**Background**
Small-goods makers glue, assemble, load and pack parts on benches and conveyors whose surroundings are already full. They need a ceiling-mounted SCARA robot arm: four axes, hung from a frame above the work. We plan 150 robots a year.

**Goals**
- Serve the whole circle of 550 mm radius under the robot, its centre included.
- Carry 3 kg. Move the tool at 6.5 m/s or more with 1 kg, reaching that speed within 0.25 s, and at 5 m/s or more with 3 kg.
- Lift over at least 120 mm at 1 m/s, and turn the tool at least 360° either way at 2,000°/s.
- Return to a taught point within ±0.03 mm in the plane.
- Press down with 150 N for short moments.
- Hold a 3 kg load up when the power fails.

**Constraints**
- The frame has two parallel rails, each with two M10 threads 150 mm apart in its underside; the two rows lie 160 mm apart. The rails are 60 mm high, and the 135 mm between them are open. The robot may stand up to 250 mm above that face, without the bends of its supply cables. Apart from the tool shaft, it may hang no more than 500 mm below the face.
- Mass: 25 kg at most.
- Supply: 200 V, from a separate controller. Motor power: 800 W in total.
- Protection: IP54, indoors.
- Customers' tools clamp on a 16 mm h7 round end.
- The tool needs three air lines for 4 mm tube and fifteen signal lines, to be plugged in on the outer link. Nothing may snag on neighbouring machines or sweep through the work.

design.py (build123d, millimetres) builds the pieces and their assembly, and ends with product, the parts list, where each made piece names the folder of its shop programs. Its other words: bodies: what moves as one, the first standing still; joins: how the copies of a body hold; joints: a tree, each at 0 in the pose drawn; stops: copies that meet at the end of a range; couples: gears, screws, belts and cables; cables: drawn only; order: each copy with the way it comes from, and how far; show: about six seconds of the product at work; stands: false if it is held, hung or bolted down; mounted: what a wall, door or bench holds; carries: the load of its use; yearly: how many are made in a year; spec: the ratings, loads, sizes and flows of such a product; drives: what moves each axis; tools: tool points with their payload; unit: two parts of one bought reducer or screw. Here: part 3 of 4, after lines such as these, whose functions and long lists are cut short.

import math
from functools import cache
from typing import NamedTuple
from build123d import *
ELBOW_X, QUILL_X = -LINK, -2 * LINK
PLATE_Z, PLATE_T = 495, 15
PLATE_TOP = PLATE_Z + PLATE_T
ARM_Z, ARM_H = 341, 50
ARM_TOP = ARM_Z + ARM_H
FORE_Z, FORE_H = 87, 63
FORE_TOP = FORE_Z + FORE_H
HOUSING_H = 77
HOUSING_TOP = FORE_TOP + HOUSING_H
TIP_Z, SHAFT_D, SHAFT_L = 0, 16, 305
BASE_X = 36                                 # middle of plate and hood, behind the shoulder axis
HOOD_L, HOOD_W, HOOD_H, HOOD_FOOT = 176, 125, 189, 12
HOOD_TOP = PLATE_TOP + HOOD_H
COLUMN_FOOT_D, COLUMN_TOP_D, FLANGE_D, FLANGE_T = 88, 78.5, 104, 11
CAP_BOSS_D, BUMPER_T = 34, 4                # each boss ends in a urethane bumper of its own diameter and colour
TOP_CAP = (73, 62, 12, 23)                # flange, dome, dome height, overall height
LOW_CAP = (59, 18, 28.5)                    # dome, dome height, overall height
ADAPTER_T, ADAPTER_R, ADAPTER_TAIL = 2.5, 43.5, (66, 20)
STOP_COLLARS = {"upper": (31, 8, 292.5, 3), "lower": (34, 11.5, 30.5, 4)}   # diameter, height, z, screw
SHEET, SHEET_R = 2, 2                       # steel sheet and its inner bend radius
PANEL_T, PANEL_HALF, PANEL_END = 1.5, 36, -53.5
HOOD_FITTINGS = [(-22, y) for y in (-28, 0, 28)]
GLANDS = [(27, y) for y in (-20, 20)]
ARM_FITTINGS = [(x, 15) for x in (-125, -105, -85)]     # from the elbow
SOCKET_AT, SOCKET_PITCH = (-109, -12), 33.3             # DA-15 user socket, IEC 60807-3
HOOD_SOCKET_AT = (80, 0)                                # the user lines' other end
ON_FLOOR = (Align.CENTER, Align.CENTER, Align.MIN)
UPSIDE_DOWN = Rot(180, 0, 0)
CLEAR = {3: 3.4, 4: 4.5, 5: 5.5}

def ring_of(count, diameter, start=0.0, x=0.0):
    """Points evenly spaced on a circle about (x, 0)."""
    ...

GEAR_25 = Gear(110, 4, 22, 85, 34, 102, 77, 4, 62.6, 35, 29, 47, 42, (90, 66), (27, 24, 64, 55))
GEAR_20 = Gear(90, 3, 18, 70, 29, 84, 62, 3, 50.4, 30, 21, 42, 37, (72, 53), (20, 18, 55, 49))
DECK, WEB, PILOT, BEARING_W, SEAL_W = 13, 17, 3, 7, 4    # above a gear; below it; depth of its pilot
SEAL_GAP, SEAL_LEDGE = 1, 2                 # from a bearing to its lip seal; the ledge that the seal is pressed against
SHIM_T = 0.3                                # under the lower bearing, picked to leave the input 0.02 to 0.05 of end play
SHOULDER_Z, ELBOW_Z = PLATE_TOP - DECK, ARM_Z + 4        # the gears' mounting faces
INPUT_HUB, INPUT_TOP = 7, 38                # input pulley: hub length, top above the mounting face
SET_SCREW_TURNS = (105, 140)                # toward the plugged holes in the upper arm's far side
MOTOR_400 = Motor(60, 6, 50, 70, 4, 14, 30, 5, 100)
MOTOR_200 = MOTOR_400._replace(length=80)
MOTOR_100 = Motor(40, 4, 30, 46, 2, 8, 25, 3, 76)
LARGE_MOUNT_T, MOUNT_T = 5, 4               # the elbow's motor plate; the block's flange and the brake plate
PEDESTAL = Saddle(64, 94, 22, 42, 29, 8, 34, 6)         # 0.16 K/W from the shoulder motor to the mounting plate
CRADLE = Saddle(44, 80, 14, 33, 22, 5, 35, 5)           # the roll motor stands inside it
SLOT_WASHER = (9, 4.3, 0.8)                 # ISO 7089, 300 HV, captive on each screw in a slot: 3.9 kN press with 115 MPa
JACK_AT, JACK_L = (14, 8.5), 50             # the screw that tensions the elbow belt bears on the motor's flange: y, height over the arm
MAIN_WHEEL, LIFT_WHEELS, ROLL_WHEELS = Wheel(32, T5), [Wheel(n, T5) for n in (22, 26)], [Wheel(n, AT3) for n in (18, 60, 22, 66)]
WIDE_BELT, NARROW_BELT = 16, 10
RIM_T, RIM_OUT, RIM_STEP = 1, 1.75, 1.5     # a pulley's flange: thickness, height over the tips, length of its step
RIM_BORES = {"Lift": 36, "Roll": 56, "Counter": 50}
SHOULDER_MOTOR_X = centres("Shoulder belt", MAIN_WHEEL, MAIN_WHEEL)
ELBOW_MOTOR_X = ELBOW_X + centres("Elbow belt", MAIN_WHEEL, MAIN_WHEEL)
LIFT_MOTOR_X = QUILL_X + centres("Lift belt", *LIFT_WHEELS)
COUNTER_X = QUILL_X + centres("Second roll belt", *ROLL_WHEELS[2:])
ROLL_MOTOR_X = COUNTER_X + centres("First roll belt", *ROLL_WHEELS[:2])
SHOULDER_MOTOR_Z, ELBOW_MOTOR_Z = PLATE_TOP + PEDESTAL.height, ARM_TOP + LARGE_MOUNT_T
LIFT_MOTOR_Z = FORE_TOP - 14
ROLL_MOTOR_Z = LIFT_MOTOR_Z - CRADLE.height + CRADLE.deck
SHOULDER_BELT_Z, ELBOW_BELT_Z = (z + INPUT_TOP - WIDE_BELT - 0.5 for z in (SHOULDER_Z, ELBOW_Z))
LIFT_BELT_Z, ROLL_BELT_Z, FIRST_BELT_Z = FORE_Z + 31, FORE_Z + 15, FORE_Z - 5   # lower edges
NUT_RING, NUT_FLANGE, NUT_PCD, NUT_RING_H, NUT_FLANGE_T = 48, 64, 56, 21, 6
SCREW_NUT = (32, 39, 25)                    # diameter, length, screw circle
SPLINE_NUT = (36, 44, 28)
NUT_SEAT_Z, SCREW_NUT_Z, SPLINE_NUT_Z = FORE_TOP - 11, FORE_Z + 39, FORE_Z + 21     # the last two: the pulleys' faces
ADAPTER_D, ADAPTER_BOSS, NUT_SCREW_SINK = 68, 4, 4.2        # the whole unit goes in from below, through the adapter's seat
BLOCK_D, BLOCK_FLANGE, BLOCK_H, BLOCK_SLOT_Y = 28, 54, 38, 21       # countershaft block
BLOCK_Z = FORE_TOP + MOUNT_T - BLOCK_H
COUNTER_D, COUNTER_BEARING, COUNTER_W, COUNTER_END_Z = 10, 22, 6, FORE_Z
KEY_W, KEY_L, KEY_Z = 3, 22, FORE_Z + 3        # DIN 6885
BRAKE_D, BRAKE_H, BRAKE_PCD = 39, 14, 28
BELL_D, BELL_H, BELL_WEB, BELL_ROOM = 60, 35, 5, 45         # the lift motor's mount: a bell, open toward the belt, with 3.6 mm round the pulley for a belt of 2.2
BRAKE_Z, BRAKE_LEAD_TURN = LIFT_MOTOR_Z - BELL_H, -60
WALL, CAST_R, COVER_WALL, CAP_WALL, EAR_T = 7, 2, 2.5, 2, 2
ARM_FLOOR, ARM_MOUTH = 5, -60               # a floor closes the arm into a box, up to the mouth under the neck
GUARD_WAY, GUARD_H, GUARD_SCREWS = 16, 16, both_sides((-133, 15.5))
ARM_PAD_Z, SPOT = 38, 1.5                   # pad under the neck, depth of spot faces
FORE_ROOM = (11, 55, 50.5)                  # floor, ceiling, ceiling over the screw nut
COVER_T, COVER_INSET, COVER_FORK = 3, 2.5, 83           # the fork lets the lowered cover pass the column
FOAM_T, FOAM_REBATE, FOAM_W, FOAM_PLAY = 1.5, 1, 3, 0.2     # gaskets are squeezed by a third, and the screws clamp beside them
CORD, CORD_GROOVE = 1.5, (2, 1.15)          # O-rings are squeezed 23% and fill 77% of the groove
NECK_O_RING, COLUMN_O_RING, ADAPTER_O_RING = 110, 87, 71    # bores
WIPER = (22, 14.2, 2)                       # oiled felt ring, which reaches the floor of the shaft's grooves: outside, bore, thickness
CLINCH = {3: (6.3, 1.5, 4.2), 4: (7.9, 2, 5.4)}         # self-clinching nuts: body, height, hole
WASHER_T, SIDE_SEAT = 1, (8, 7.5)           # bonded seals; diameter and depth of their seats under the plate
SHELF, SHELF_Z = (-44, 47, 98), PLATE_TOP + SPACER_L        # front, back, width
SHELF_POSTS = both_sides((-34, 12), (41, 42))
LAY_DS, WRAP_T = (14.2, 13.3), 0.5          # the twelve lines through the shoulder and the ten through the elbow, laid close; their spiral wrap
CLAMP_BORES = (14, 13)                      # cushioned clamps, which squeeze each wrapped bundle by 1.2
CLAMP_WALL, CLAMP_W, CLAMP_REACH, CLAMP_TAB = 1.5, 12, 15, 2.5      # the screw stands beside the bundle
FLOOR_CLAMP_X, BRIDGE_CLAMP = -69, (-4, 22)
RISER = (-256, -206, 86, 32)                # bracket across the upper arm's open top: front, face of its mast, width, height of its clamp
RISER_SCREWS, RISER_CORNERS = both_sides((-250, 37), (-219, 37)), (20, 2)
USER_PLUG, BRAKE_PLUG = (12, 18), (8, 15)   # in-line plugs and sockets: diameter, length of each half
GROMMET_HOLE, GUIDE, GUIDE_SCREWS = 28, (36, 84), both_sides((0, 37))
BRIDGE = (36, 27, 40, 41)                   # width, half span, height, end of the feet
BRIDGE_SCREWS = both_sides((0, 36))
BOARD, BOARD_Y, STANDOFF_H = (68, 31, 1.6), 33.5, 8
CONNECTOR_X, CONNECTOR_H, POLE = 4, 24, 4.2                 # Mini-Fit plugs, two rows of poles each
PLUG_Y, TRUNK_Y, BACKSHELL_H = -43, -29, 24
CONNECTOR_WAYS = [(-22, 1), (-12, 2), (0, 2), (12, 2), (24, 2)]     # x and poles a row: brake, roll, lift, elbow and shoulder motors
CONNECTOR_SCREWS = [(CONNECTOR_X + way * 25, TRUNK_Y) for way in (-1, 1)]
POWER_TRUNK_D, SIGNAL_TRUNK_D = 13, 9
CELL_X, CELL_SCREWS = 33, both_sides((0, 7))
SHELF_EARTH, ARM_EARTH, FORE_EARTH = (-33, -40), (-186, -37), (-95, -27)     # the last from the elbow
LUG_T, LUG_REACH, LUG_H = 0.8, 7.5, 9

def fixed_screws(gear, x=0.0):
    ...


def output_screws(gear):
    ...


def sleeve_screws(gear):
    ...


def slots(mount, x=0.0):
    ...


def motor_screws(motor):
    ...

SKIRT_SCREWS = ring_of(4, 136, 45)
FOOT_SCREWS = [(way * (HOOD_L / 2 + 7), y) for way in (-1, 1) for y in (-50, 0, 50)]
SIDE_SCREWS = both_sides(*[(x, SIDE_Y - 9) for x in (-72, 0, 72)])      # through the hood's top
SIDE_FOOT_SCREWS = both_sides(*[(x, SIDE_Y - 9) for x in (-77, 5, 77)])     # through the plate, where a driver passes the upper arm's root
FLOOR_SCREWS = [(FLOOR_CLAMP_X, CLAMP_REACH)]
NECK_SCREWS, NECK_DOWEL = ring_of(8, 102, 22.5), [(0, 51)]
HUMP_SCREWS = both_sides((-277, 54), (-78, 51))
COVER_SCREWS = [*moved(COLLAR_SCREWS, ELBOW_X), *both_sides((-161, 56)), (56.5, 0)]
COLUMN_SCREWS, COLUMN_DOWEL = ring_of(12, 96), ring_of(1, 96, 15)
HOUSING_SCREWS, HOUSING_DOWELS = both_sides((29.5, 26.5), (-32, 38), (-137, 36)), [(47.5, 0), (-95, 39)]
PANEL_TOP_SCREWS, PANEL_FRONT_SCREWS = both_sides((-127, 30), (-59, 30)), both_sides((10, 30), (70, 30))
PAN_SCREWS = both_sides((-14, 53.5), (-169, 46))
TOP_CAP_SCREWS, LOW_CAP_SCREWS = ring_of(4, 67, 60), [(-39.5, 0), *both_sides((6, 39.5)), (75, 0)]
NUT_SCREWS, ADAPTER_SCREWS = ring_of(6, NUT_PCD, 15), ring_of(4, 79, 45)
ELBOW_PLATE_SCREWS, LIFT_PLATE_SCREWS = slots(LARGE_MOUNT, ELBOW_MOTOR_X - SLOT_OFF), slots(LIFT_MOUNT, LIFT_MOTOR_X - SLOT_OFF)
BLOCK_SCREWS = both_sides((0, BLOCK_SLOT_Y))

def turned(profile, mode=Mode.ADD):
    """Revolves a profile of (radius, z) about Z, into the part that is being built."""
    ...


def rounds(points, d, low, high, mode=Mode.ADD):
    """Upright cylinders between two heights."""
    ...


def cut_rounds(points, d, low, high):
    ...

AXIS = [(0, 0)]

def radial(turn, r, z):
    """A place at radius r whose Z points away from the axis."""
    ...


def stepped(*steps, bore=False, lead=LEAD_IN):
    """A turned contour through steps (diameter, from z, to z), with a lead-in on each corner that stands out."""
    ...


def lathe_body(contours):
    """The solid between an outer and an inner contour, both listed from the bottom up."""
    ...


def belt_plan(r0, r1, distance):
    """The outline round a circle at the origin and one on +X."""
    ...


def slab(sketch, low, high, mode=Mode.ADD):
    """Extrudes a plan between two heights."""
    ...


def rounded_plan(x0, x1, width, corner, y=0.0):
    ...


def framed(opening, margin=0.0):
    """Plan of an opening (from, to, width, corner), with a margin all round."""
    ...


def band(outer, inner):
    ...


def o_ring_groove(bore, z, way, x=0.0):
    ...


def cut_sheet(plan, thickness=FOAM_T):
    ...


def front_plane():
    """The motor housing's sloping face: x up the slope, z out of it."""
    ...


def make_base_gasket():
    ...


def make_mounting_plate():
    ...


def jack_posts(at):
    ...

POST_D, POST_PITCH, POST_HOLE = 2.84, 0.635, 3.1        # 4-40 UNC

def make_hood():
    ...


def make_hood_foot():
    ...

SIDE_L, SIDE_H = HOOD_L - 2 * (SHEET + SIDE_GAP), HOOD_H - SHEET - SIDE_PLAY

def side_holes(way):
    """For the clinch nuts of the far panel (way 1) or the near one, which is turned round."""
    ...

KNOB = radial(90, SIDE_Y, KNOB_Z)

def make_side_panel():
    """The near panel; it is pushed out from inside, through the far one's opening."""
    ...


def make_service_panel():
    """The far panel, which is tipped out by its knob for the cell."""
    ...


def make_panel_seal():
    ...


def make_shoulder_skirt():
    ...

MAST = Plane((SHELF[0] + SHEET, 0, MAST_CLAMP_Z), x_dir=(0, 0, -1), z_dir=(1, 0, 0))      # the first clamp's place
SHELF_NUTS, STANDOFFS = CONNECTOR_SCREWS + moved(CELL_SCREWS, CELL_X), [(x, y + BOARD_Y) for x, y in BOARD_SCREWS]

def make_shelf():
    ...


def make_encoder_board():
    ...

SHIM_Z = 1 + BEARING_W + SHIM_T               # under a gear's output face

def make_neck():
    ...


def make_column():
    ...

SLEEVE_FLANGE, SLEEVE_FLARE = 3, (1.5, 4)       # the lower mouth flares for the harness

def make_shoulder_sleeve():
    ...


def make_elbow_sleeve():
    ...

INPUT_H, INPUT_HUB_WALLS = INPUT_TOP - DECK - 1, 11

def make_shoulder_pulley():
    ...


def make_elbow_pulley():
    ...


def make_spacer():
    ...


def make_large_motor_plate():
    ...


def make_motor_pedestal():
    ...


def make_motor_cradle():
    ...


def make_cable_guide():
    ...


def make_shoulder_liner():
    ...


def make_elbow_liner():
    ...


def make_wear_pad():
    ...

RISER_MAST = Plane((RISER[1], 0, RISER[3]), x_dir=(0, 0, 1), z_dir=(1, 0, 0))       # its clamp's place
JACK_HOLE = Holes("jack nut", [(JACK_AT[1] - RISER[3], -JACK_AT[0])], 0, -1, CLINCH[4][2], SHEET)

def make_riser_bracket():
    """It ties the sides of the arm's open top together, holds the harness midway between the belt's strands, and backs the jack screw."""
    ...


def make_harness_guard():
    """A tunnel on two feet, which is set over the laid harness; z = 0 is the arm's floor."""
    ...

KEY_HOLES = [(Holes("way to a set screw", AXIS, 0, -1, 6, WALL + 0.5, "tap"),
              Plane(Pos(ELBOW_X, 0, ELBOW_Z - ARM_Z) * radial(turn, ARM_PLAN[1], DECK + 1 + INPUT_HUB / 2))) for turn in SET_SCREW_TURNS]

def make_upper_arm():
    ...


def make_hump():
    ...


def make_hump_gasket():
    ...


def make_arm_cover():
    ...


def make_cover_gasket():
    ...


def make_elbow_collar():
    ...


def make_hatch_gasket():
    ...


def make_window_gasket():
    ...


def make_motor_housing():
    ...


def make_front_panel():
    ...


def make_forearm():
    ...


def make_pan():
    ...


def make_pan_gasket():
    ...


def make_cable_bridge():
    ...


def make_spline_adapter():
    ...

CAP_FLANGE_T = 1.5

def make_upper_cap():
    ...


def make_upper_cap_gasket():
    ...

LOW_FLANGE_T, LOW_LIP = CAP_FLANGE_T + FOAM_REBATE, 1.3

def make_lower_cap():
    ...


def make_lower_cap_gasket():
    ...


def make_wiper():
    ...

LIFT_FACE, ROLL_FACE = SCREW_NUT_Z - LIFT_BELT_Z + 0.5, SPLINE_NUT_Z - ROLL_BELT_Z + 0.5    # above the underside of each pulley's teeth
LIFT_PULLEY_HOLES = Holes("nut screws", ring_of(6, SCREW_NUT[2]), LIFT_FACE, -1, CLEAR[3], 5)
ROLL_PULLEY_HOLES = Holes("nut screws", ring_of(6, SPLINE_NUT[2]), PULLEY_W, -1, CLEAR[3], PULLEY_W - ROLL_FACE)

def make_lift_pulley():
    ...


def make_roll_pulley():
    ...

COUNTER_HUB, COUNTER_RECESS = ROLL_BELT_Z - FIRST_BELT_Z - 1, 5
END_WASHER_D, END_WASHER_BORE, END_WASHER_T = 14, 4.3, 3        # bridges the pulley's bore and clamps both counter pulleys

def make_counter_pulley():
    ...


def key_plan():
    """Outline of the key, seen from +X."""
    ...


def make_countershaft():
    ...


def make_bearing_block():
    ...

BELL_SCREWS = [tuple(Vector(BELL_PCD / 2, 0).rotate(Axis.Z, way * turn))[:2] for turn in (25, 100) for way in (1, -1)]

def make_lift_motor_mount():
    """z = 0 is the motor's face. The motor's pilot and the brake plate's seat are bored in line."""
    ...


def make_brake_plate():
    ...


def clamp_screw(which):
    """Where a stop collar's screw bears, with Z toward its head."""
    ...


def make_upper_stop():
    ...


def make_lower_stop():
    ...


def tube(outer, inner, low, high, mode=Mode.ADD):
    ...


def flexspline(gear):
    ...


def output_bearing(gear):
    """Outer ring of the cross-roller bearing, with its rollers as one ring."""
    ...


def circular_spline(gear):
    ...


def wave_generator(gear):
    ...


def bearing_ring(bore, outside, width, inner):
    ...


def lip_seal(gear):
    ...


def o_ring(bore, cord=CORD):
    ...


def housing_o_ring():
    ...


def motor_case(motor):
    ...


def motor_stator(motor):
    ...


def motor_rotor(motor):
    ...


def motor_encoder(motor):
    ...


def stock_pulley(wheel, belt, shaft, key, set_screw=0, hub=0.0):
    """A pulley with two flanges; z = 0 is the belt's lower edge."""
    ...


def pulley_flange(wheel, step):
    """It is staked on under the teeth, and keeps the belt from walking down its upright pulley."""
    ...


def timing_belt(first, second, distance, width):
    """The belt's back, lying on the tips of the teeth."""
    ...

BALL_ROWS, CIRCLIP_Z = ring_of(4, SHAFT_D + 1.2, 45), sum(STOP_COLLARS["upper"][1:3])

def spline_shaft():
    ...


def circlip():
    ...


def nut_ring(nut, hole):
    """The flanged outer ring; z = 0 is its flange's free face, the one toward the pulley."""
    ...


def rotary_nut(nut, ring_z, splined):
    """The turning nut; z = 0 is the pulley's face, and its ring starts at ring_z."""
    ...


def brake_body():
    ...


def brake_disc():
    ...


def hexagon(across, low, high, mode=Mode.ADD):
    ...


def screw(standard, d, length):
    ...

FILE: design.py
@cache
def plain(outer, inner, length):
    """A dowel, washer, ring or standoff."""
    with BuildPart() as part:
        lathe_body(([(outer / 2, 0), (outer / 2, length)], [(inner / 2, 0), (inner / 2, length)]) if inner else (stepped((outer, 0, length), lead=0.4), None))
    return part.part


@cache
def clinch_nut(d):
    body, height, hole = CLINCH[d]
    with BuildPart() as part:
        turned([(d / 2, -0.9), (hole / 2, -0.9), (hole / 2, 0), (body / 2, 0), (body / 2, height), (d / 2, height)])
    return part.part


@cache
def earth_lug():
    """Toothed ring terminal with an upright barrel for two wires."""
    with BuildPart() as part:
        slab(belt_plan(4, 3, LUG_REACH), 0, LUG_T)
        rounds([(LUG_REACH, 0)], 5, 0, LUG_H)
        cut_rounds([(LUG_REACH, 0)], 3.6, LUG_T, LUG_H)
        cut_rounds(AXIS, 4.3, 0, LUG_T)
    return part.part


def shaft_key():
    with BuildPart() as part:
        extrude(key_plan(), KEY_W)
    return part.part


@cache
def grommet(bore):
    with BuildPart() as part:
        lathe_body((stepped((GROMMET_HOLE + 5, -2, 0), (GROMMET_HOLE, 0, SHEET), (GROMMET_HOLE + 3, SHEET, SHEET + 2), lead=0.6),
                    stepped((bore, -2, SHEET + 2), bore=True)))
    return part.part


@cache
def line_plug(size):
    """The harness's half of an in-line pair: a keyed nose, with a bayonet in its shell. z = 0 is where the halves meet."""
    d, length = size
    with BuildPart() as part:
        lathe_body((stepped((d - 3, -length / 3, 0), (d, 0, length - 4), (d - 3, length - 4, length)), None))
        with Locations((d / 2 - 1.5, 0, -length / 3)):
            Box(1.4, 1.4, length / 3, align=ON_FLOOR)
    return part.part


@cache
def line_socket(size):
    """The half on the lead of a user socket or of the brake."""
    d, length = size
    with BuildPart() as part:
        lathe_body((stepped((d - 3, -length, 4 - length), (d, 4 - length, 0)), None))
        add(line_plug(size), mode=Mode.SUBTRACT)
    return part.part


def clamp_axis(bore):
    return bore / 2 + CLAMP_WALL


@cache
def cable_clamp(bore):
    """DIN 3016 clamp, bent open to go round a laid bundle along X. It stands on z = 0; it has a captive nut, and its screw comes from below."""
    screw_at = [(0, CLAMP_REACH)]
    with BuildPart() as part:
        slab(rounded_plan(-CLAMP_W / 2, CLAMP_W / 2, CLAMP_REACH + 6, 1, CLAMP_REACH / 2 + 3), 0, CLAMP_TAB)
        with Locations(Pos(0, 0, clamp_axis(bore)) * Rot(0, 90, 0)):
            Cylinder(clamp_axis(bore), CLAMP_W)
            Cylinder(bore / 2, CLAMP_W, mode=Mode.SUBTRACT)
        rounds(screw_at, CLINCH[4][0], CLAMP_TAB, 2 * CLAMP_TAB)
        cut_rounds(screw_at, 4, 0, 2 * CLAMP_TAB)
    return part.part


def panel_knob():
    with BuildPart() as part:
        turned([(0, 0), (6, 0), (5, 9), (10.5, 12), (10.5, 15), (7, 17), (0, 17)])
        cut_rounds(AXIS, 4, 0, 8)
    return part.part


FITTING_THREAD, GLAND_THREAD, PLUG_DEPTH = 10, 10, 8
FITTING_GROOVE, GLAND_O_RING = 0.75, 21


@cache
def air_fitting(height):
    """Bulkhead union for 4 mm tube; z = 0 is the panel's face."""
    with BuildPart() as part:
        lathe_body((stepped((8, -FITTING_THREAD, 0), (9, 0, height - 2.5), (6.5, height - 2.5, height - 1), (8.5, height - 1, height), lead=0.3),
                    [(2, -FITTING_THREAD), (2, height)]))
        hexagon(10, 0, 3.5)
        rounds(AXIS, 11.8, 0, 1.2)
        tube(10.8, 8, 0, FITTING_GROOVE, Mode.SUBTRACT)
        cut_rounds(AXIS, 4, -FITTING_THREAD, height)
    return part.part


@cache
def air_plug():
    with BuildPart() as part:
        lathe_body((stepped((4, -PLUG_DEPTH, 1), (2.8, 1, 11), (4.8, 11, 14), lead=0.4), None))
    return part.part


@cache
def lock_nut(across, d, height):
    with BuildPart() as part:
        hexagon(across, -height, 0)
        cut_rounds(AXIS, d, -height, 0)
    return part.part


def cable_gland(bore):
    with BuildPart() as part:
        rounds(AXIS, 29, 13, 30)
        fillet(part.edges().sort_by(Axis.Z)[-1], 8.5)
        rounds(AXIS, 24, 0, 13)
        hexagon(26, 0, 5)
        rounds(AXIS, 20, -GLAND_THREAD, 0)
        o_ring_groove(GLAND_O_RING, 0, 1)
        cut_rounds(AXIS, bore, -GLAND_THREAD, 30)
    return part.part


SOCKET_SHELL, SOCKET_FLANGE, SOCKET_LAND = (-12.35, 12.35, 7.9, 2.6), (-21, 21, 18, 3), 2.3
SOCKET_INSERTS, POST_L, POST_H = jack_posts(AXIS[0]), 6, 4.3


@cache
def user_socket():
    """Sealed DA-15 socket with blind inserts; z = 0 is the panel's underside."""
    with BuildPart() as part:
        slab(framed(SOCKET_FLANGE), -7, -FOAM_REBATE)
        slab(framed(SOCKET_FLANGE, -SOCKET_LAND), -FOAM_REBATE, 0)
        slab(framed(SOCKET_SHELL), -9, 6.2)
        cut_rounds(SOCKET_INSERTS, POST_D, -POST_L, 0)
    return part.part


@cache
def socket_gasket():
    return cut_sheet(band(framed(SOCKET_FLANGE, -0.3), framed(SOCKET_FLANGE, -SOCKET_LAND)))


@cache
def jack_post():
    """Female screwlock: it holds the socket, and takes the plug's lock screw."""
    with BuildPart() as part:
        hexagon(4.75, 0, POST_H)
        rounds(AXIS, POST_D, -POST_L, 0)
        cut_rounds(AXIS, POST_D, 0.8, POST_H)
    return part.part


def power_connector():
    """Distribution block with its keyed plugs: five for the robot's leads, and the trunk's of 2 x 9 poles under a backshell."""
    def plug_size(poles):
        return poles * POLE + 1.2, 2 * POLE + 1.2
    with BuildPart() as part:
        slab(rounded_plan(CONNECTOR_X - 30, CONNECTOR_X + 30, 28, 2, (PLUG_Y + TRUNK_Y) / 2 + 1), 0, 4)
        for x, y, poles in [(CONNECTOR_X, TRUNK_Y, 9), *[(x, PLUG_Y, poles) for x, poles in CONNECTOR_WAYS]]:
            with Locations((x, y, 0)):
                Box(*plug_size(poles), CONNECTOR_H, align=ON_FLOOR)
            with Locations((x, y + POLE + 1.2, 8)):
                Box(3.4, 1.4, 12, align=ON_FLOOR)
        loft([Pos(CONNECTOR_X, TRUNK_Y, z) * rounded_plan(-half, half, POWER_TRUNK_D + 2, 3)
              for z, half in ((CONNECTOR_H, plug_size(9)[0] / 2), (CONNECTOR_H + BACKSHELL_H, POWER_TRUNK_D / 2 + 2))], ruled=True)
        cut_rounds(CONNECTOR_SCREWS, CLEAR[3], 0, 4)
    return part.part


CELL_D, CELL_L, CELL_Z = 14.5, 25.2, 11.5


def cell_holder():
    with BuildPart() as part:
        Box(17, CELL_L + 5, CELL_Z + 2.6, align=ON_FLOOR)
        with Locations((0, 0, CELL_Z)):
            Cylinder(CELL_D / 2, CELL_L, rotation=(90, 0, 0), mode=Mode.SUBTRACT)
        cut_rounds(CELL_SCREWS, CLEAR[3], 0, 2)
        cut_rounds(CELL_SCREWS, 6.4, 2, CELL_Z)
    return part.part


def lithium_cell():
    with BuildPart() as part:
        Cylinder(CELL_D / 2, CELL_L, rotation=(90, 0, 0))
    return part.part


# ---------------------------------------------------------------- places
def above(points, z, x=0.0):
    """Places for pieces that stand on height z, or screws that go in downward there."""
    return [Pos(px + x, py, z) for px, py in points]


def below(points, z, x=0.0):
    return [place * UPSIDE_DOWN for place in above(points, z, x)]


SHOULDER, ELBOW = Pos(0, 0, SHOULDER_Z), Pos(ELBOW_X, 0, ELBOW_Z)
HOUSING, FOREARM = Pos(ELBOW_X, 0, FORE_TOP), Pos(ELBOW_X, 0, FORE_Z)
HALF_TURN = Rot(0, 0, 180)
SHOULDER_MOTOR, ELBOW_MOTOR = Pos(SHOULDER_MOTOR_X, 0, SHOULDER_MOTOR_Z), Pos(ELBOW_MOTOR_X, 0, ELBOW_MOTOR_Z)
LIFT_MOTOR, ROLL_MOTOR = Pos(LIFT_MOTOR_X, 0, LIFT_MOTOR_Z), Pos(ROLL_MOTOR_X, 0, ROLL_MOTOR_Z) * HALF_TURN
MAIN_PULLEYS = [Pos(SHOULDER_MOTOR_X, 0, SHOULDER_BELT_Z), Pos(ELBOW_MOTOR_X, 0, ELBOW_BELT_Z)]
LIFT_PULLEY, ROLL_PULLEY = Pos(LIFT_MOTOR_X, 0, LIFT_BELT_Z), Pos(ROLL_MOTOR_X, 0, FIRST_BELT_Z) * HALF_TURN
BLOCK, BRAKE = Pos(COUNTER_X, 0, BLOCK_Z), Pos(LIFT_MOTOR_X, 0, BRAKE_Z)
STOPS = {which: Pos(QUILL_X, 0, STOP_COLLARS[which][2]) * Rot(0, 0, turn) for which, turn in (("upper", 90), ("lower", 0))}
NECK_WEB_Z, COLUMN_WEB_Z = SHOULDER_Z - GEAR_25.height - WEB, ELBOW_Z - GEAR_20.height - WEB
SHELF_TOP, PANEL_TOP, COVER_Z = SHELF_Z + SHEET, HOUSING_TOP + PANEL_T, ARM_Z - COVER_T
BOARD_Z, HUB_WASHER_Z = SHELF_TOP + STANDOFF_H, LIFT_MOTOR_Z - MOTOR_100.shaft_l - WASHER_T
SCREW_RING_Z, SPLINE_RING_Z = NUT_SEAT_Z - NUT_FLANGE_T, FORE_Z + ADAPTER_BOSS + NUT_FLANGE_T
COUNTER_PULLEY_Z, LIFT_PULLEY_Z, ROLL_PULLEY_Z = FIRST_BELT_Z - 0.5, SCREW_NUT_Z - LIFT_FACE, SPLINE_NUT_Z - ROLL_FACE
END_WASHER_Z = COUNTER_PULLEY_Z + COUNTER_RECESS - END_WASHER_T
LOW_CAP_Z = FORE_Z - ADAPTER_T
HOOD_FITTING_H, ARM_FITTING_H, O_RING_Z = 16, 11, CORD_GROOVE[1] / 2
LUGS = [Pos(*SHELF_EARTH, SHELF_TOP) * Rot(0, 0, 90), Pos(*ARM_EARTH, ARM_TOP) * HALF_TURN, HOUSING * Pos(*FORE_EARTH) * Rot(0, 0, -90)]
FITTINGS = above(HOOD_FITTINGS, HOOD_TOP) + above(ARM_FITTINGS, PANEL_TOP, ELBOW_X)

SOCKETS = [HOUSING * Pos(*SOCKET_AT, HOUSING_H), Pos(*HOOD_SOCKET_AT, HOOD_TOP - SHEET)]
SIDES = [Pos(BASE_X, 0, PLATE_TOP), Pos(BASE_X, 0, PLATE_TOP) * HALF_TURN]
CLAMPS = [Pos(0, 0, SHELF_Z) * MAST.location, Pos(FLOOR_CLAMP_X, 0, ARM_Z + ARM_FLOOR),         # two for the shoulder's stretch, two for the elbow's
          Pos(0, 0, ARM_TOP) * RISER_MAST.location, HOUSING * Pos(*BRIDGE_CLAMP, BRIDGE[2]) * HALF_TURN]
JACK_NUT = CLAMPS[2] * Pos(*JACK_HOLE.at[0])
USER_PLUGS = [HOUSING * Pos(-132, -1, 20) * Rot(-90, 0, 0), Pos(40, 0, HOOD_TOP - 30) * Rot(0, -90, 0)]     # behind the sloping panel; under the hood's top
BRAKE_PLUG_AT = HOUSING * Pos(-101, 0, 20) * Rot(-90, 0, 0)
UNDER_CLAMP = Pos(0, CLAMP_REACH, -SHEET) * UPSIDE_DOWN
KNOB_WASHER = SIDES[0] * KNOB * Pos(0, 0, -SHEET) * UPSIDE_DOWN      # a bonded seal inside the panel
SIDE_WASHERS = above(SIDE_SCREWS, HOOD_TOP, BASE_X) + below(SIDE_FOOT_SCREWS, PLATE_Z + SIDE_SEAT[1], BASE_X)
SLOT_SEATS = {"Shoulder plate": above(slots(PEDESTAL), PLATE_TOP + PEDESTAL.deck, SHOULDER_MOTOR_X), "Elbow plate": above(ELBOW_PLATE_SCREWS, ELBOW_MOTOR_Z),
              "Block": above(BLOCK_SCREWS, FORE_TOP + MOUNT_T, COUNTER_X), "Lift plate": below(LIFT_PLATE_SCREWS, LIFT_MOTOR_Z - BELL_WEB),
              "Roll plate": below(slots(CRADLE), LIFT_MOTOR_Z - CRADLE.deck, ROLL_MOTOR_X)}


def on_washers(name):
    return [place * Pos(0, 0, SLOT_WASHER[2]) for place in SLOT_SEATS[name]]


def hub_screws(place, gear):
    return [place * radial(turn, gear.shaft / 2 + 4, DECK + 1 + INPUT_HUB / 2) for turn in SET_SCREW_TURNS]


# name: standard, thread, length, body, places. All go in with medium thread locker, but for those of covers and earth lugs.
SCREWS = {
    "Shoulder gear screw": ("ISO4762", 4, 30, "base", below(fixed_screws(GEAR_25), SHOULDER_Z - GEAR_25.ring)),
    "Skirt screw": ("ISO4762", 4, 10, "base", below(SKIRT_SCREWS, PLATE_Z - EAR_T)),
    "Shoulder motor screw": ("ISO4762", 4, 12, "base", above(motor_screws(MOTOR_400), SHOULDER_MOTOR_Z + MOTOR_400.flange, SHOULDER_MOTOR_X)),
    "Shoulder plate screw": ("ISO4762", 4, 14, "base", on_washers("Shoulder plate")),
    "Shelf screw": ("ISO4762", 4, 40, "base", above(SHELF_POSTS, SHELF_TOP)),
    "Board screw": ("ISO4762", 3, 8, "base", above(STANDOFFS, BOARD_Z + BOARD[2])),
    "Connector screw": ("ISO4762", 3, 8, "base", above(CONNECTOR_SCREWS, SHELF_TOP + 4)),
    "Holder screw": ("ISO7380", 3, 6, "base", above(CELL_SCREWS, SHELF_TOP + 2, CELL_X)),
    "Base earth screw": ("ISO4762", 4, 6, "base", [LUGS[0] * Pos(0, 0, LUG_T)]),
    "Mast clamp screw": ("ISO4762", 4, 8, "base", [CLAMPS[0] * UNDER_CLAMP]),
    "Knob screw": ("ISO7380", 4, 8, "base", [KNOB_WASHER * Pos(0, 0, WASHER_T)]),
    "Hood screw": ("ISO7380", 3, 8, "base", above(FOOT_SCREWS, PLATE_TOP + SHEET, BASE_X)),
    "Side top screw": ("ISO7380", 3, 8, "base", [place * Pos(0, 0, WASHER_T) for place in SIDE_WASHERS[:6]]),
    "Side foot screw": ("ISO4762", 3, 12, "base", [place * Pos(0, 0, WASHER_T) for place in SIDE_WASHERS[6:]]),
    "Shoulder hub screw": ("ISO4026", 4, 5, "shoulder input", hub_screws(SHOULDER, GEAR_25)),
    "Shoulder pulley screw": ("ISO4026", 4, 6, "shoulder rotor", [MAIN_PULLEYS[0] * radial(180, MOTOR_400.shaft / 2 + 6, WIDE_BELT / 2)]),
    "Shoulder output screw": ("ISO4762", 4, 25, "upper arm", below(output_screws(GEAR_25), NECK_WEB_Z)),
    "Shoulder sleeve screw": ("ISO4762", 3, 10, "upper arm", below(sleeve_screws(GEAR_25), NECK_WEB_Z - SLEEVE_FLANGE)),
    "Neck screw": ("ISO4762", 5, 20, "upper arm", below(NECK_SCREWS, ARM_Z + ARM_PAD_Z + SPOT)),
    "Guide screw": ("ISO4762", 3, 8, "upper arm", above(GUIDE_SCREWS, ARM_TOP + SHEET, ELBOW_X)),
    "Guard screw": ("ISO7380", 3, 6, "upper arm", above(GUARD_SCREWS, ARM_Z + ARM_FLOOR + EAR_T)),
    "Riser screw": ("ISO4762", 4, 10, "upper arm", above(RISER_SCREWS, ARM_TOP + SHEET)),
    "Riser clamp screw": ("ISO4762", 4, 8, "upper arm", [CLAMPS[2] * UNDER_CLAMP]),
    "Jack screw": ("ISO4017", 4, JACK_L, "upper arm", [JACK_NUT * Pos(0, 0, ELBOW_MOTOR_X - MOTOR_200.side / 2 - JACK_L - RISER[1]) * UPSIDE_DOWN]),
    "Floor clamp screw": ("ISO10642", 4, 10, "upper arm", below(FLOOR_SCREWS, ARM_Z)),
    "Key hole screw": ("ISO4026", 6, 6, "upper arm", [Pos(0, 0, ARM_Z) * plane.location * Pos(0, 0, -0.6) for _, plane in KEY_HOLES]),
    "Arm earth screw": ("ISO4762", 4, 6, "upper arm", [LUGS[1] * Pos(0, 0, LUG_T)]),
    "Elbow gear screw": ("ISO4762", 3, 25, "upper arm", below(fixed_screws(GEAR_20), ELBOW_Z - GEAR_20.ring, ELBOW_X)),
    "Elbow motor screw": ("ISO4762", 4, 10, "upper arm", above(motor_screws(MOTOR_200), ELBOW_MOTOR_Z + MOTOR_200.flange, ELBOW_MOTOR_X)),
    "Elbow plate screw": ("ISO4762", 4, 14, "upper arm", on_washers("Elbow plate")),
    "Arm cover screw": ("ISO4762", 3, 10, "upper arm", below(COVER_SCREWS, COVER_Z)),
    "Hump screw": ("ISO7380", 3, 6, "upper arm", above(HUMP_SCREWS, ARM_TOP + EAR_T)),
    "Elbow hub screw": ("ISO4026", 4, 5, "elbow input", hub_screws(ELBOW, GEAR_20)),
    "Elbow pulley screw": ("ISO4026", 4, 6, "elbow rotor", [MAIN_PULLEYS[1] * radial(180, MOTOR_200.shaft / 2 + 6, WIDE_BELT / 2)]),
    "Elbow output screw": ("ISO4762", 3, 25, "forearm", below(output_screws(GEAR_20), COLUMN_WEB_Z, ELBOW_X)),
    "Elbow sleeve screw": ("ISO4762", 3, 10, "forearm", below(sleeve_screws(GEAR_20), COLUMN_WEB_Z - SLEEVE_FLANGE, ELBOW_X)),
    "Column screw": ("ISO4762", 3, 16, "forearm", above(COLUMN_SCREWS, HOUSING_TOP + FLANGE_T, ELBOW_X)),
    "Housing screw": ("ISO4762", 4, 16, "forearm", below(HOUSING_SCREWS, FORE_Z + FORE_ROOM[1] + SPOT, ELBOW_X)),
    "Panel top screw": ("ISO7380", 3, 6, "forearm", above(PANEL_TOP_SCREWS, PANEL_TOP, ELBOW_X)),
    "Panel front screw": ("ISO7380", 3, 6, "forearm", [HOUSING * front_plane().location * p for p in above(PANEL_FRONT_SCREWS, PANEL_T)]),
    "Bridge screw": ("ISO4762", 3, 8, "forearm", above(BRIDGE_SCREWS, FORE_TOP + SHEET, ELBOW_X)),
    "Bridge clamp screw": ("ISO4762", 4, 8, "forearm", [CLAMPS[3] * UNDER_CLAMP]),
    "Forearm earth screw": ("ISO4762", 4, 6, "forearm", [LUGS[2] * Pos(0, 0, LUG_T)]),
    "Screw nut screw": ("ISO4762", 3, 12, "forearm", above(NUT_SCREWS, FORE_TOP - NUT_SCREW_SINK, QUILL_X)),
    "Spline nut screw": ("ISO7380", 4, 12, "forearm", above(NUT_SCREWS, SPLINE_RING_Z, QUILL_X)),
    "Adapter screw": ("ISO10642", 3, 8, "forearm", below(ADAPTER_SCREWS, LOW_CAP_Z, QUILL_X)),
    "Block screw": ("ISO4762", 4, 12, "forearm", on_washers("Block")),
    "Lift motor screw": ("ISO4762", 4, 10, "forearm", above(motor_screws(MOTOR_100), LIFT_MOTOR_Z + MOTOR_100.flange, LIFT_MOTOR_X)),
    "Roll motor screw": ("ISO4762", 4, 10, "forearm", above(motor_screws(MOTOR_100), ROLL_MOTOR_Z + MOTOR_100.flange, ROLL_MOTOR_X)),
    "Lift plate screw": ("ISO4762", 4, 14, "forearm", on_washers("Lift plate")),
    "Roll plate screw": ("ISO4762", 4, 14, "forearm", on_washers("Roll plate")),
    "Brake screw": ("ISO4762", 3, 10, "forearm", [BRAKE * p for p in below(ring_of(3, BRAKE_PCD), -MOUNT_T)]),
    "Brake plate screw": ("ISO4762", 3, 10, "forearm", [BRAKE * p for p in below(BELL_SCREWS, -MOUNT_T)]),
    "Pan screw": ("ISO7380", 3, 8, "forearm", below(PAN_SCREWS, FORE_Z - EAR_T, ELBOW_X)),
    "Upper cap screw": ("ISO7380", 3, 8, "forearm", above(TOP_CAP_SCREWS, FORE_TOP + CAP_FLANGE_T, QUILL_X)),
    "Lower cap screw": ("ISO4762", 3, 10, "forearm", below(LOW_CAP_SCREWS, LOW_CAP_Z - LOW_FLANGE_T, QUILL_X)),
    "Lift motor pulley screw": ("ISO4026", 3, 4, "lift rotor", [LIFT_PULLEY * radial(180, MOTOR_100.shaft / 2 + 4, NARROW_BELT / 2)]),
    "Brake hub screw": ("ISO4762", 3, 8, "lift rotor", below(AXIS, HUB_WASHER_Z, LIFT_MOTOR_X)),
    "Roll motor pulley screw": ("ISO4026", 3, 3, "roll rotor", [ROLL_PULLEY * radial(180, MOTOR_100.shaft / 2 + 3, NARROW_BELT / 2)]),
    "Lift pulley screw": ("ISO4762", 3, 10, "screw nut", below(LIFT_PULLEY_HOLES.at, SCREW_NUT_Z - LIFT_PULLEY_HOLES.depth, QUILL_X)),
    "Roll pulley screw": ("ISO7380", 3, 10, "spline nut", above(ROLL_PULLEY_HOLES.at, SPLINE_NUT_Z + ROLL_PULLEY_HOLES.depth, QUILL_X)),
    "Countershaft screw": ("ISO4762", 4, 10, "countershaft", below(AXIS, END_WASHER_Z, COUNTER_X)),
    "Upper stop screw": ("ISO4762", 3, 10, "shaft", [STOPS["upper"] * clamp_screw("upper")]),
    "Lower stop screw": ("ISO4762", 4, 12, "shaft", [STOPS["lower"] * clamp_screw("lower")]),
}


def screws(name):
    standard, d, length, _, places = SCREWS[name]
    return [place * screw(standard, d, length) for place in places]


def input_rings(place, gear, inner):
    """The input shaft's two bearings, the upper one first."""
    return [place * Pos(0, 0, z) * bearing_ring(gear.shaft, gear.bearing, BEARING_W, inner) for z in (0, -gear.height - 1 - BEARING_W)]


def input_seals(place, gear):
    """A lip seal outside each of the input's bearings, with its lip toward the grease; the upper one first."""
    return [place * at * lip_seal(gear) for at in above(AXIS, BEARING_W + SEAL_GAP) + below(AXIS, -gear.height - SHIM_Z - SEAL_GAP)]


def input_shim(place, gear):
    return place * Pos(0, 0, -gear.height - SHIM_Z) * plain(gear.bearing, gear.bearing - 4, SHIM_T)


def input_flange(place, gear):
    return place * Pos(0, 0, DECK + 1 + INPUT_HUB - RIM_T) * pulley_flange(MAIN_WHEEL, gear.shaft + INPUT_HUB_WALLS)


def counter_rings(inner):
    return [BLOCK * Pos(0, 0, z) * bearing_ring(COUNTER_D, COUNTER_BEARING, COUNTER_W, inner) for z in (BLOCK_H - COUNTER_W, 0)]


DOWELS = [*above(NECK_DOWEL, ARM_TOP - 6), *above(COLUMN_DOWEL, HOUSING_TOP - 6, ELBOW_X), *above(HOUSING_DOWELS, FORE_TOP - 5, ELBOW_X)]
SIDE_NUTS = [side * nut for side, way in zip(SIDES, (1, -1)) for nut in above(side_holes(way)[0].at, SHEET) + below(side_holes(way)[1].at, SIDE_H - SHEET)]
BUMPERS = [Pos(QUILL_X, 0, z) for z in (FORE_TOP + TOP_CAP[3] - BUMPER_T, LOW_CAP_Z - LOW_CAP[2])]
WIPERS = [bumper * Pos(0, 0, z) for bumper, z in zip(BUMPERS, (-WIPER[2], BUMPER_T))]
JACK_POSTS = [socket * post for socket, sheet in zip(SOCKETS, (PANEL_T, SHEET)) for post in above(SOCKET_INSERTS, sheet)]

if __name__ == "__main__":
    assembly = Compound(children=[
        Pos(0, 0, PLATE_Z) * make_mounting_plate(),  # Mounting plate-1
        Pos(BASE_X, 0, PLATE_TOP) * make_hood(),  # Hood-1
        Pos(BASE_X, 0, PLATE_TOP) * make_hood_foot(),  # Hood foot-1
        SIDES[0] * make_service_panel(),  # Service panel-1
        SIDES[0] * KNOB * panel_knob(),  # Panel knob-1
        SIDES[1] * make_side_panel(),  # Side panel-1
        *[place * Pos(0, HOOD_W / 2, 0) * Rot(90, 0, 0) * make_panel_seal() for place in SIDES],  # Panel seal
        Pos(0, 0, PLATE_TOP - FOAM_REBATE) * make_base_gasket(),  # Base gasket-1
        *[place * clinch_nut(3) for place in SIDE_NUTS + below(SHELF_NUTS, SHELF_Z)],  # Clinch nut
        Pos(*SHELF_EARTH, SHELF_Z) * UPSIDE_DOWN * clinch_nut(4),  # Earth nut-1
        *[place * earth_lug() for place in LUGS],  # Earth lug
        *[place * plain(7.5, 5, WASHER_T) for place in SIDE_WASHERS],  # Sealing washer
        *[place * Pos(0, 0, -0.2) * plain(5, 3, WASHER_T + 0.4) for place in SIDE_WASHERS],  # Washer lip
        KNOB_WASHER * plain(8.5, 6, WASHER_T),  # Knob washer-1
        KNOB_WASHER * Pos(0, 0, -0.2) * plain(6, 4, WASHER_T + 0.4),  # Knob washer lip-1
        Pos(0, 0, PLATE_Z) * make_shoulder_skirt(),  # Shoulder skirt-1
        Pos(*GLANDS[0], HOOD_TOP) * cable_gland(POWER_TRUNK_D),  # Power gland-1
        Pos(*GLANDS[1], HOOD_TOP) * cable_gland(SIGNAL_TRUNK_D),  # Cable gland-1
        *[place * lock_nut(26, 20, 6) for place in above(GLANDS, HOOD_TOP - SHEET)],  # Gland nut
        *[place * air_fitting(HOOD_FITTING_H) for place in FITTINGS[:3]],  # Hood air fitting
        *[place * air_fitting(ARM_FITTING_H) for place in FITTINGS[3:]],  # Arm air fitting
        *[place * Pos(0, 0, FITTING_GROOVE / 2) * o_ring(8, 1) for place in FITTINGS],  # Fitting O-ring
        *[place * o_ring(GLAND_O_RING) for place in above(GLANDS, HOOD_TOP + O_RING_Z)],  # Gland O-ring
        *[place * lock_nut(10, 8, 3) for place in above(HOOD_FITTINGS, HOOD_TOP - SHEET) + above(ARM_FITTINGS, HOUSING_TOP, ELBOW_X)],  # Fitting nut
        *[place * air_plug() for place in above(HOOD_FITTINGS, HOOD_TOP + HOOD_FITTING_H) + above(ARM_FITTINGS, PANEL_TOP + ARM_FITTING_H, ELBOW_X)],  # Air plug
        *[place * make_spacer() for place in above(SHELF_POSTS, PLATE_TOP)],  # Spacer
        *[place * plain(4, 0, 12) for place in DOWELS],  # Dowel
        Pos(0, 0, SHELF_Z) * make_shelf(),  # Shelf-1
        *[place * plain(4.2, 3, SHEET + STANDOFF_H) for place in above(STANDOFFS, SHELF_Z)],  # Standoff
        Pos(0, BOARD_Y, BOARD_Z) * make_encoder_board(),  # Encoder board-1
        Pos(0, 0, SHELF_TOP) * power_connector(),  # Power connector-1
        Pos(CELL_X, 0, SHELF_TOP) * cell_holder(),  # Cell holder-1
        Pos(CELL_X, 0, SHELF_TOP + CELL_Z) * lithium_cell(),  # Lithium cell-1
        Pos(0, 0, SHELF_Z) * grommet(GEAR_25.sleeve[1] - 1),  # Shoulder grommet-1
        Pos(ELBOW_X, 0, ARM_TOP) * grommet(GEAR_20.sleeve[1]),  # Elbow grommet-1
        Pos(ELBOW_X, 0, ARM_TOP) * make_cable_guide(),  # Cable guide-1
        Pos(0, 0, ARM_TOP) * make_riser_bracket(),  # Riser bracket-1
        JACK_NUT * clinch_nut(4),  # Jack nut-1
        Pos(0, 0, ARM_Z + ARM_FLOOR) * make_harness_guard(),  # Harness guard-1
        Pos(0, 0, ARM_TOP) * make_shoulder_liner(),  # Shoulder liner-1
        Pos(ELBOW_X, 0, HOUSING_TOP) * make_elbow_liner(),  # Elbow liner-1
        Pos(0, 0, ARM_Z) * make_wear_pad(),  # Wear pad-1
        *[place * cable_clamp(CLAMP_BORES[0]) for place in CLAMPS[:2]],  # Cable clamp
        *[place * cable_clamp(CLAMP_BORES[1]) for place in CLAMPS[2:]],  # Small cable clamp
        *[place * line_plug(USER_PLUG) for place in USER_PLUGS],  # User line plug
        *[place * line_socket(USER_PLUG) for place in USER_PLUGS],  # User line socket
        BRAKE_PLUG_AT * line_plug(BRAKE_PLUG),  # Brake line plug-1
        BRAKE_PLUG_AT * line_socket(BRAKE_PLUG),  # Brake line socket-1
        *[place * plain(*SLOT_WASHER) for places in SLOT_SEATS.values() for place in places],  # Slot washer

        SHOULDER * flexspline(GEAR_25),  # Shoulder flexspline-1
        SHOULDER * output_bearing(GEAR_25),  # Shoulder cross-roller bearing-1
        SHOULDER * circular_spline(GEAR_25),  # Shoulder circular spline-1
        SHOULDER * wave_generator(GEAR_25),  # Shoulder wave generator-1
        *input_rings(SHOULDER, GEAR_25, False),  # Shoulder bearing outer ring
        *input_rings(SHOULDER, GEAR_25, True),  # Shoulder bearing inner ring
        *input_seals(SHOULDER, GEAR_25),  # Shoulder lip seal
        input_shim(SHOULDER, GEAR_25),  # Shoulder shim-1
        SHOULDER * Pos(0, 0, -O_RING_Z) * o_ring(GEAR_25.o_rings[0]),  # Shoulder flange O-ring-1
        SHOULDER * Pos(0, 0, O_RING_Z - GEAR_25.height) * o_ring(GEAR_25.o_rings[1]),  # Shoulder output O-ring-1
        SHOULDER * Pos(0, 0, DECK + 1) * make_shoulder_pulley(),  # Shoulder pulley-1
        input_flange(SHOULDER, GEAR_25),  # Shoulder pulley flange-1
        Pos(0, 0, SHOULDER_BELT_Z) * timing_belt(MAIN_WHEEL, MAIN_WHEEL, SHOULDER_MOTOR_X, WIDE_BELT),  # Shoulder belt-1
        SHOULDER_MOTOR * motor_case(MOTOR_400),  # Shoulder motor case-1
        SHOULDER_MOTOR * motor_stator(MOTOR_400),  # Shoulder stator-1
        SHOULDER_MOTOR * motor_rotor(MOTOR_400),  # Shoulder rotor-1
        SHOULDER_MOTOR * motor_encoder(MOTOR_400),  # Shoulder encoder-1
        Pos(SHOULDER_MOTOR_X, 0, PLATE_TOP) * make_motor_pedestal(),  # Motor pedestal-1
        *[place * stock_pulley(MAIN_WHEEL, WIDE_BELT, MOTOR_400.shaft, MOTOR_400.key, 4) for place in MAIN_PULLEYS],  # Main motor pulley

        Pos(0, 0, ARM_TOP) * make_neck(),  # Neck-1
        Pos(0, 0, NECK_WEB_Z) * make_shoulder_sleeve(),  # Shoulder sleeve-1
        Pos(0, 0, ARM_Z) * make_upper_arm(),  # Upper arm-1
        Pos(0, 0, ARM_TOP - O_RING_Z) * o_ring(NECK_O_RING),  # Neck O-ring-1
        Pos(0, 0, ARM_TOP) * make_hump(),  # Hump-1
        Pos(0, 0, ARM_TOP) * make_hump_gasket(),  # Hump gasket-1
        Pos(0, 0, COVER_Z) * make_arm_cover(),  # Arm cover-1
        Pos(0, 0, ARM_Z + FOAM_REBATE - FOAM_T) * make_cover_gasket(),  # Cover gasket-1
        Pos(ELBOW_X, 0, ARM_Z) * make_elbow_collar(),  # Elbow collar-1
        ELBOW * flexspline(GEAR_20),  # Elbow flexspline-1
        ELBOW * output_bearing(GEAR_20),  # Elbow cross-roller bearing-1
        ELBOW * circular_spline(GEAR_20),  # Elbow circular spline-1
        ELBOW * wave_generator(GEAR_20),  # Elbow wave generator-1
        *input_rings(ELBOW, GEAR_20, False),  # Elbow bearing outer ring
        *input_rings(ELBOW, GEAR_20, True),  # Elbow bearing inner ring
        *input_seals(ELBOW, GEAR_20),  # Elbow lip seal
        input_shim(ELBOW, GEAR_20),  # Elbow shim-1
        ELBOW * Pos(0, 0, -O_RING_Z) * o_ring(GEAR_20.o_rings[0]),  # Elbow flange O-ring-1
        ELBOW * Pos(0, 0, O_RING_Z - GEAR_20.height) * o_ring(GEAR_20.o_rings[1]),  # Elbow output O-ring-1
        ELBOW * Pos(0, 0, DECK + 1) * make_elbow_pulley(),  # Elbow pulley-1
        input_flange(ELBOW, GEAR_20),  # Elbow pulley flange-1
        Pos(ELBOW_X, 0, ELBOW_BELT_Z) * timing_belt(MAIN_WHEEL, MAIN_WHEEL, ELBOW_MOTOR_X - ELBOW_X, WIDE_BELT),  # Elbow belt-1
        ELBOW_MOTOR * motor_case(MOTOR_200),  # Elbow motor case-1
        ELBOW_MOTOR * motor_stator(MOTOR_200),  # Elbow stator-1
        ELBOW_MOTOR * motor_rotor(MOTOR_200),  # Elbow rotor-1
        ELBOW_MOTOR * motor_encoder(MOTOR_200),  # Elbow encoder-1
        ELBOW_MOTOR * make_large_motor_plate(),  # Large motor plate-1

        Pos(ELBOW_X, 0, HOUSING_TOP) * make_column(),  # Column-1
        Pos(ELBOW_X, 0, COLUMN_WEB_Z) * make_elbow_sleeve(),  # Elbow sleeve-1
        HOUSING * make_motor_housing(),  # Motor housing-1
        HOUSING * make_front_panel(),  # Front panel-1
        HOUSING * Pos(0, 0, HOUSING_H - FOAM_REBATE) * make_hatch_gasket(),  # Hatch gasket-1
        HOUSING * front_plane().location * Pos(0, 0, -FOAM_REBATE) * make_window_gasket(),  # Window gasket-1
        HOUSING * Pos(0, 0, HOUSING_H - O_RING_Z) * o_ring(COLUMN_O_RING),  # Column O-ring-1
        HOUSING * Pos(0, 0, -O_RING_Z) * housing_o_ring(),  # Housing O-ring-1
        *[place * user_socket() for place in SOCKETS],  # User socket
        *[place * Pos(0, 0, -FOAM_REBATE) * socket_gasket() for place in SOCKETS],  # Socket gasket
        *[place * jack_post() for place in JACK_POSTS],  # Jack post
        HOUSING * make_cable_bridge(),  # Cable bridge-1
        FOREARM * make_forearm(),  # Forearm-1
        FOREARM * make_pan(),  # Pan-1
        FOREARM * Pos(0, 0, -FOAM_T) * make_pan_gasket(),  # Pan gasket-1
        Pos(QUILL_X, 0, FORE_Z) * make_spline_adapter(),  # Spline adapter-1
        Pos(QUILL_X, 0, FORE_TOP) * make_upper_cap(),  # Upper cap-1
        Pos(QUILL_X, 0, LOW_CAP_Z) * make_lower_cap(),  # Lower cap-1
        Pos(QUILL_X, 0, FORE_Z + O_RING_Z) * o_ring(ADAPTER_O_RING),  # Adapter O-ring-1
        Pos(QUILL_X, 0, FORE_TOP - FOAM_REBATE) * make_upper_cap_gasket(),  # Upper cap gasket-1
        Pos(QUILL_X, 0, LOW_CAP_Z - FOAM_REBATE) * make_lower_cap_gasket(),  # Lower cap gasket-1
        *[place * make_wiper() for place in WIPERS],  # Wiper
        *[place * plain(CAP_BOSS_D, SHAFT_D + 2, BUMPER_T) for place in BUMPERS],  # Bumper
        *[place * motor_case(MOTOR_100) for place in (LIFT_MOTOR, ROLL_MOTOR)],  # Wrist motor case
        *[place * motor_stator(MOTOR_100) for place in (LIFT_MOTOR, ROLL_MOTOR)],  # Wrist stator
        *[place * motor_rotor(MOTOR_100) for place in (LIFT_MOTOR, ROLL_MOTOR)],  # Wrist rotor
        *[place * motor_encoder(MOTOR_100) for place in (LIFT_MOTOR, ROLL_MOTOR)],  # Wrist encoder
        LIFT_MOTOR * make_lift_motor_mount(),  # Lift motor mount-1
        Pos(ROLL_MOTOR_X, 0, LIFT_MOTOR_Z) * UPSIDE_DOWN * make_motor_cradle(),  # Motor cradle-1
        LIFT_PULLEY * stock_pulley(LIFT_WHEELS[0], NARROW_BELT, MOTOR_100.shaft, MOTOR_100.key, 3),  # Lift motor pulley-1
        Pos(QUILL_X, 0, LIFT_BELT_Z) * timing_belt(*LIFT_WHEELS[::-1], LIFT_MOTOR_X - QUILL_X, NARROW_BELT),  # Lift belt-1
        Pos(QUILL_X, 0, LIFT_PULLEY_Z) * make_lift_pulley(),  # Lift pulley-1
        Pos(QUILL_X, 0, LIFT_PULLEY_Z - RIM_T) * pulley_flange(LIFT_WHEELS[1], RIM_BORES["Lift"]),  # Lift pulley flange-1
        BRAKE * brake_body(),  # Brake body-1
        BRAKE * brake_disc(),  # Brake disc-1
        BRAKE * make_brake_plate(),  # Brake plate-1
        Pos(LIFT_MOTOR_X, 0, HUB_WASHER_Z) * plain(12, 3.2, WASHER_T),  # Hub washer-1
        ROLL_PULLEY * stock_pulley(ROLL_WHEELS[0], NARROW_BELT, MOTOR_100.shaft, MOTOR_100.key, 3),  # Roll motor pulley-1
        Pos(COUNTER_X, 0, FIRST_BELT_Z) * timing_belt(ROLL_WHEELS[1], ROLL_WHEELS[0], ROLL_MOTOR_X - COUNTER_X, NARROW_BELT),  # First roll belt-1
        Pos(COUNTER_X, 0, COUNTER_PULLEY_Z) * make_counter_pulley(),  # Counter pulley-1
        Pos(COUNTER_X, 0, COUNTER_PULLEY_Z - RIM_T) * pulley_flange(ROLL_WHEELS[1], RIM_BORES["Counter"]),  # Counter pulley flange-1
        Pos(COUNTER_X, 0, ROLL_BELT_Z) * stock_pulley(ROLL_WHEELS[2], NARROW_BELT, COUNTER_D, KEY_W, hub=BLOCK_Z - ROLL_BELT_Z - NARROW_BELT),  # Small counter pulley-1
        BLOCK * make_countershaft(),  # Countershaft-1
        BLOCK * shaft_key(),  # Key-1
        Pos(COUNTER_X, 0, END_WASHER_Z) * plain(END_WASHER_D, END_WASHER_BORE, END_WASHER_T),  # End washer-1

        BLOCK * make_bearing_block(),  # Bearing block-1
        *counter_rings(False),  # Counter bearing outer ring
        *counter_rings(True),  # Counter bearing inner ring
        Pos(QUILL_X, 0, ROLL_BELT_Z) * timing_belt(ROLL_WHEELS[3], ROLL_WHEELS[2], COUNTER_X - QUILL_X, NARROW_BELT),  # Second roll belt-1
        Pos(QUILL_X, 0, ROLL_PULLEY_Z) * make_roll_pulley(),  # Roll pulley-1
        Pos(QUILL_X, 0, ROLL_PULLEY_Z - RIM_T) * pulley_flange(ROLL_WHEELS[3], RIM_BORES["Roll"]),  # Roll pulley flange-1
        Pos(QUILL_X, 0, SCREW_RING_Z) * nut_ring(SCREW_NUT, 3),  # Screw nut bearing-1
        Pos(QUILL_X, 0, SCREW_NUT_Z) * rotary_nut(SCREW_NUT, SCREW_RING_Z - SCREW_NUT_Z, False),  # Screw nut-1
        Pos(QUILL_X, 0, SPLINE_RING_Z) * UPSIDE_DOWN * Rot(0, 0, 30) * nut_ring(SPLINE_NUT, CLEAR[4]),  # Spline nut bearing-1
        Pos(QUILL_X, 0, SPLINE_NUT_Z) * UPSIDE_DOWN * rotary_nut(SPLINE_NUT, SPLINE_NUT_Z - SPLINE_RING_Z, True),  # Spline nut-1
        Pos(QUILL_X, 0, TIP_Z) * spline_shaft(),  # Shaft-1
        STOPS["upper"] * make_upper_stop(),  # Upper stop-1
        Pos(QUILL_X, 0, CIRCLIP_Z) * circlip(),  # Circlip-1
        STOPS["lower"] * make_lower_stop(),  # Lower stop-1

        *screws("Shoulder gear screw"),  # Shoulder gear screw
        *screws("Skirt screw"),  # Skirt screw
        *screws("Shoulder motor screw"),  # Shoulder motor screw
        *screws("Shoulder plate screw"),  # Shoulder plate screw
        *screws("Shelf screw"),  # Shelf screw
        *screws("Board screw"),  # Board screw
        *screws("Connector screw"),  # Connector screw
        *screws("Holder screw"),  # Holder screw
        *screws("Base earth screw"),  # Base earth screw
        *screws("Mast clamp screw"),  # Mast clamp screw
        *screws("Knob screw"),  # Knob screw
        *screws("Hood screw"),  # Hood screw
        *screws("Side top screw"),  # Side top screw
        *screws("Side foot screw"),  # Side foot screw
        *screws("Shoulder hub screw"),  # Shoulder hub screw
        *screws("Shoulder pulley screw"),  # Shoulder pulley screw
        *screws("Shoulder output screw"),  # Shoulder output screw
        *screws("Shoulder sleeve screw"),  # Shoulder sleeve screw
        *screws("Neck screw"),  # Neck screw
        *screws("Guide screw"),  # Guide screw
        *screws("Guard screw"),  # Guard screw
        *screws("Riser screw"),  # Riser screw
        *screws("Riser clamp screw"),  # Riser clamp screw
        *screws("Jack screw"),  # Jack screw
        *screws("Floor clamp screw"),  # Floor clamp screw
        *screws("Key hole screw"),  # Key hole screw
        *screws("Arm earth screw"),  # Arm earth screw
        *screws("Elbow gear screw"),  # Elbow gear screw
        *screws("Elbow motor screw"),  # Elbow motor screw
        *screws("Elbow plate screw"),  # Elbow plate screw
        *screws("Arm cover screw"),  # Arm cover screw
        *screws("Hump screw"),  # Hump screw
        *screws("Elbow hub screw"),  # Elbow hub screw
        *screws("Elbow pulley screw"),  # Elbow pulley screw
        *screws("Elbow output screw"),  # Elbow output screw
        *screws("Elbow sleeve screw"),  # Elbow sleeve screw
        *screws("Column screw"),  # Column screw
        *screws("Housing screw"),  # Housing screw
        *screws("Panel top screw"),  # Panel top screw
        *screws("Panel front screw"),  # Panel front screw
        *screws("Bridge screw"),  # Bridge screw
        *screws("Bridge clamp screw"),  # Bridge clamp screw
        *screws("Forearm earth screw"),  # Forearm earth screw
        *screws("Screw nut screw"),  # Screw nut screw
        *screws("Spline nut screw"),  # Spline nut screw
        *screws("Adapter screw"),  # Adapter screw
        *screws("Block screw"),  # Block screw
        *screws("Lift motor screw"),  # Lift motor screw
        *screws("Roll motor screw"),  # Roll motor screw
        *screws("Lift plate screw"),  # Lift plate screw
        *screws("Roll plate screw"),  # Roll plate screw
        *screws("Brake screw"),  # Brake screw
        *screws("Brake plate screw"),  # Brake plate screw
        *screws("Pan screw"),  # Pan screw
        *screws("Upper cap screw"),  # Upper cap screw
        *screws("Lower cap screw"),  # Lower cap screw
        *screws("Lift motor pulley screw"),  # Lift motor pulley screw
        *screws("Brake hub screw"),  # Brake hub screw
        *screws("Roll motor pulley screw"),  # Roll motor pulley screw
        *screws("Lift pulley screw"),  # Lift pulley screw
        *screws("Roll pulley screw"),  # Roll pulley screw
        *screws("Countershaft screw"),  # Countershaft screw
        *screws("Upper stop screw"),  # Upper stop screw
        *screws("Lower stop screw"),  # Lower stop screw
    ])


# ---------------------------------------------------------------- harness
BEND, BUNDLE_R, LINE_D = 3.3, 18.5, 3.5     # a line bends at so many diameters, and a bundle at this radius; a motor's or encoder's line
# Where each line lies in a bundle: user, three air tubes, lift encoder and motor, roll encoder and motor, earth, brake, elbow encoder and motor.
SHOULDER_LAY = [(-3.3, -3.9), (-0.8, 5), (-4.2, 2.9), (0.6, -5.1), (2.9, 4.5), (1.6, -1.1), (-5.3, -0.7), (-1.8, -0.3), (3.8, -4.5), (0.5, 1.7), (5, 1.8), (5, -1.8)]
ELBOW_LAY = [(-2.7, -3.8), (0, 4.6), (-3.6, 2.9), (1.2, -4.5), (3.5, 3.4), (2.4, -0.9), (-4.9, -0.7), (-1.4, -0.3), (4.2, -3.3), (0.9, 1.6)]
WRAP_DS = [d + 2 * WRAP_T for d in LAY_DS]


def on(body, *points, x=0.0):
    return [(body, px + x, py, pz) for px, py, pz in points]


def bent(corners, radius):
    """Body, point and direction at both ends of each bend of a line through corners (body, x, y, z)."""
    points = [Vector(*c[1:]) for c in corners]
    ways = [(b - a).normalized() for a, b in zip(points, points[1:])]
    through = [(corners[0][0], points[0], ways[0])]
    for (body, *_), point, a, b in zip(corners[1:], points[1:], ways, ways[1:]):
        reach = radius * math.tan(math.radians(a.get_angle(b)) / 2)
        through += [(body, point - a * reach, a), (body, point + b * reach, b)] if reach > 0.5 else [(body, point, (a + b).normalized())]
    return [*through, (corners[-1][0], points[-1], ways[-1])]


def drawn(d, finish, through):
    return {"d": d, "finish": finish, "through": [[body, [round(v, 2) for v in p], [round(v, 3) for v in w]] for body, p, w in through]}


def cable(d, finish, *corners):
    return drawn(d, finish, bent(corners, BEND * d))


def bundle(lay, riser, *corners):
    """A bundle's sections as (body, plane, lay). It runs without twist, and its lay faces +X at the riser, its first (0) or last (-1) section."""
    through = bent(corners, BUNDLE_R)[::riser or 1]
    sections, across = [], Vector(1, 0, 0)
    for body, point, way in through:
        last = sections[-1][1].z_dir if sections else way
        if last.cross(way).length > 1e-6:
            across = across.rotate(Axis((0, 0, 0), last.cross(way)), last.get_angle(way))
        sections.append((body, Plane(point, across, way), lay))
    return sections[::riser or 1]


def spot(section, k, ahead=0.0):
    """The corner at which line k passes a section, or so far ahead of it."""
    body, plane, lay = section
    return body, *plane.from_local_coords(Vector(*lay[k], ahead))


def lying(sections, k):
    return [(section[0], Vector(*spot(section, k)[1:]), section[1].z_dir) for section in sections]
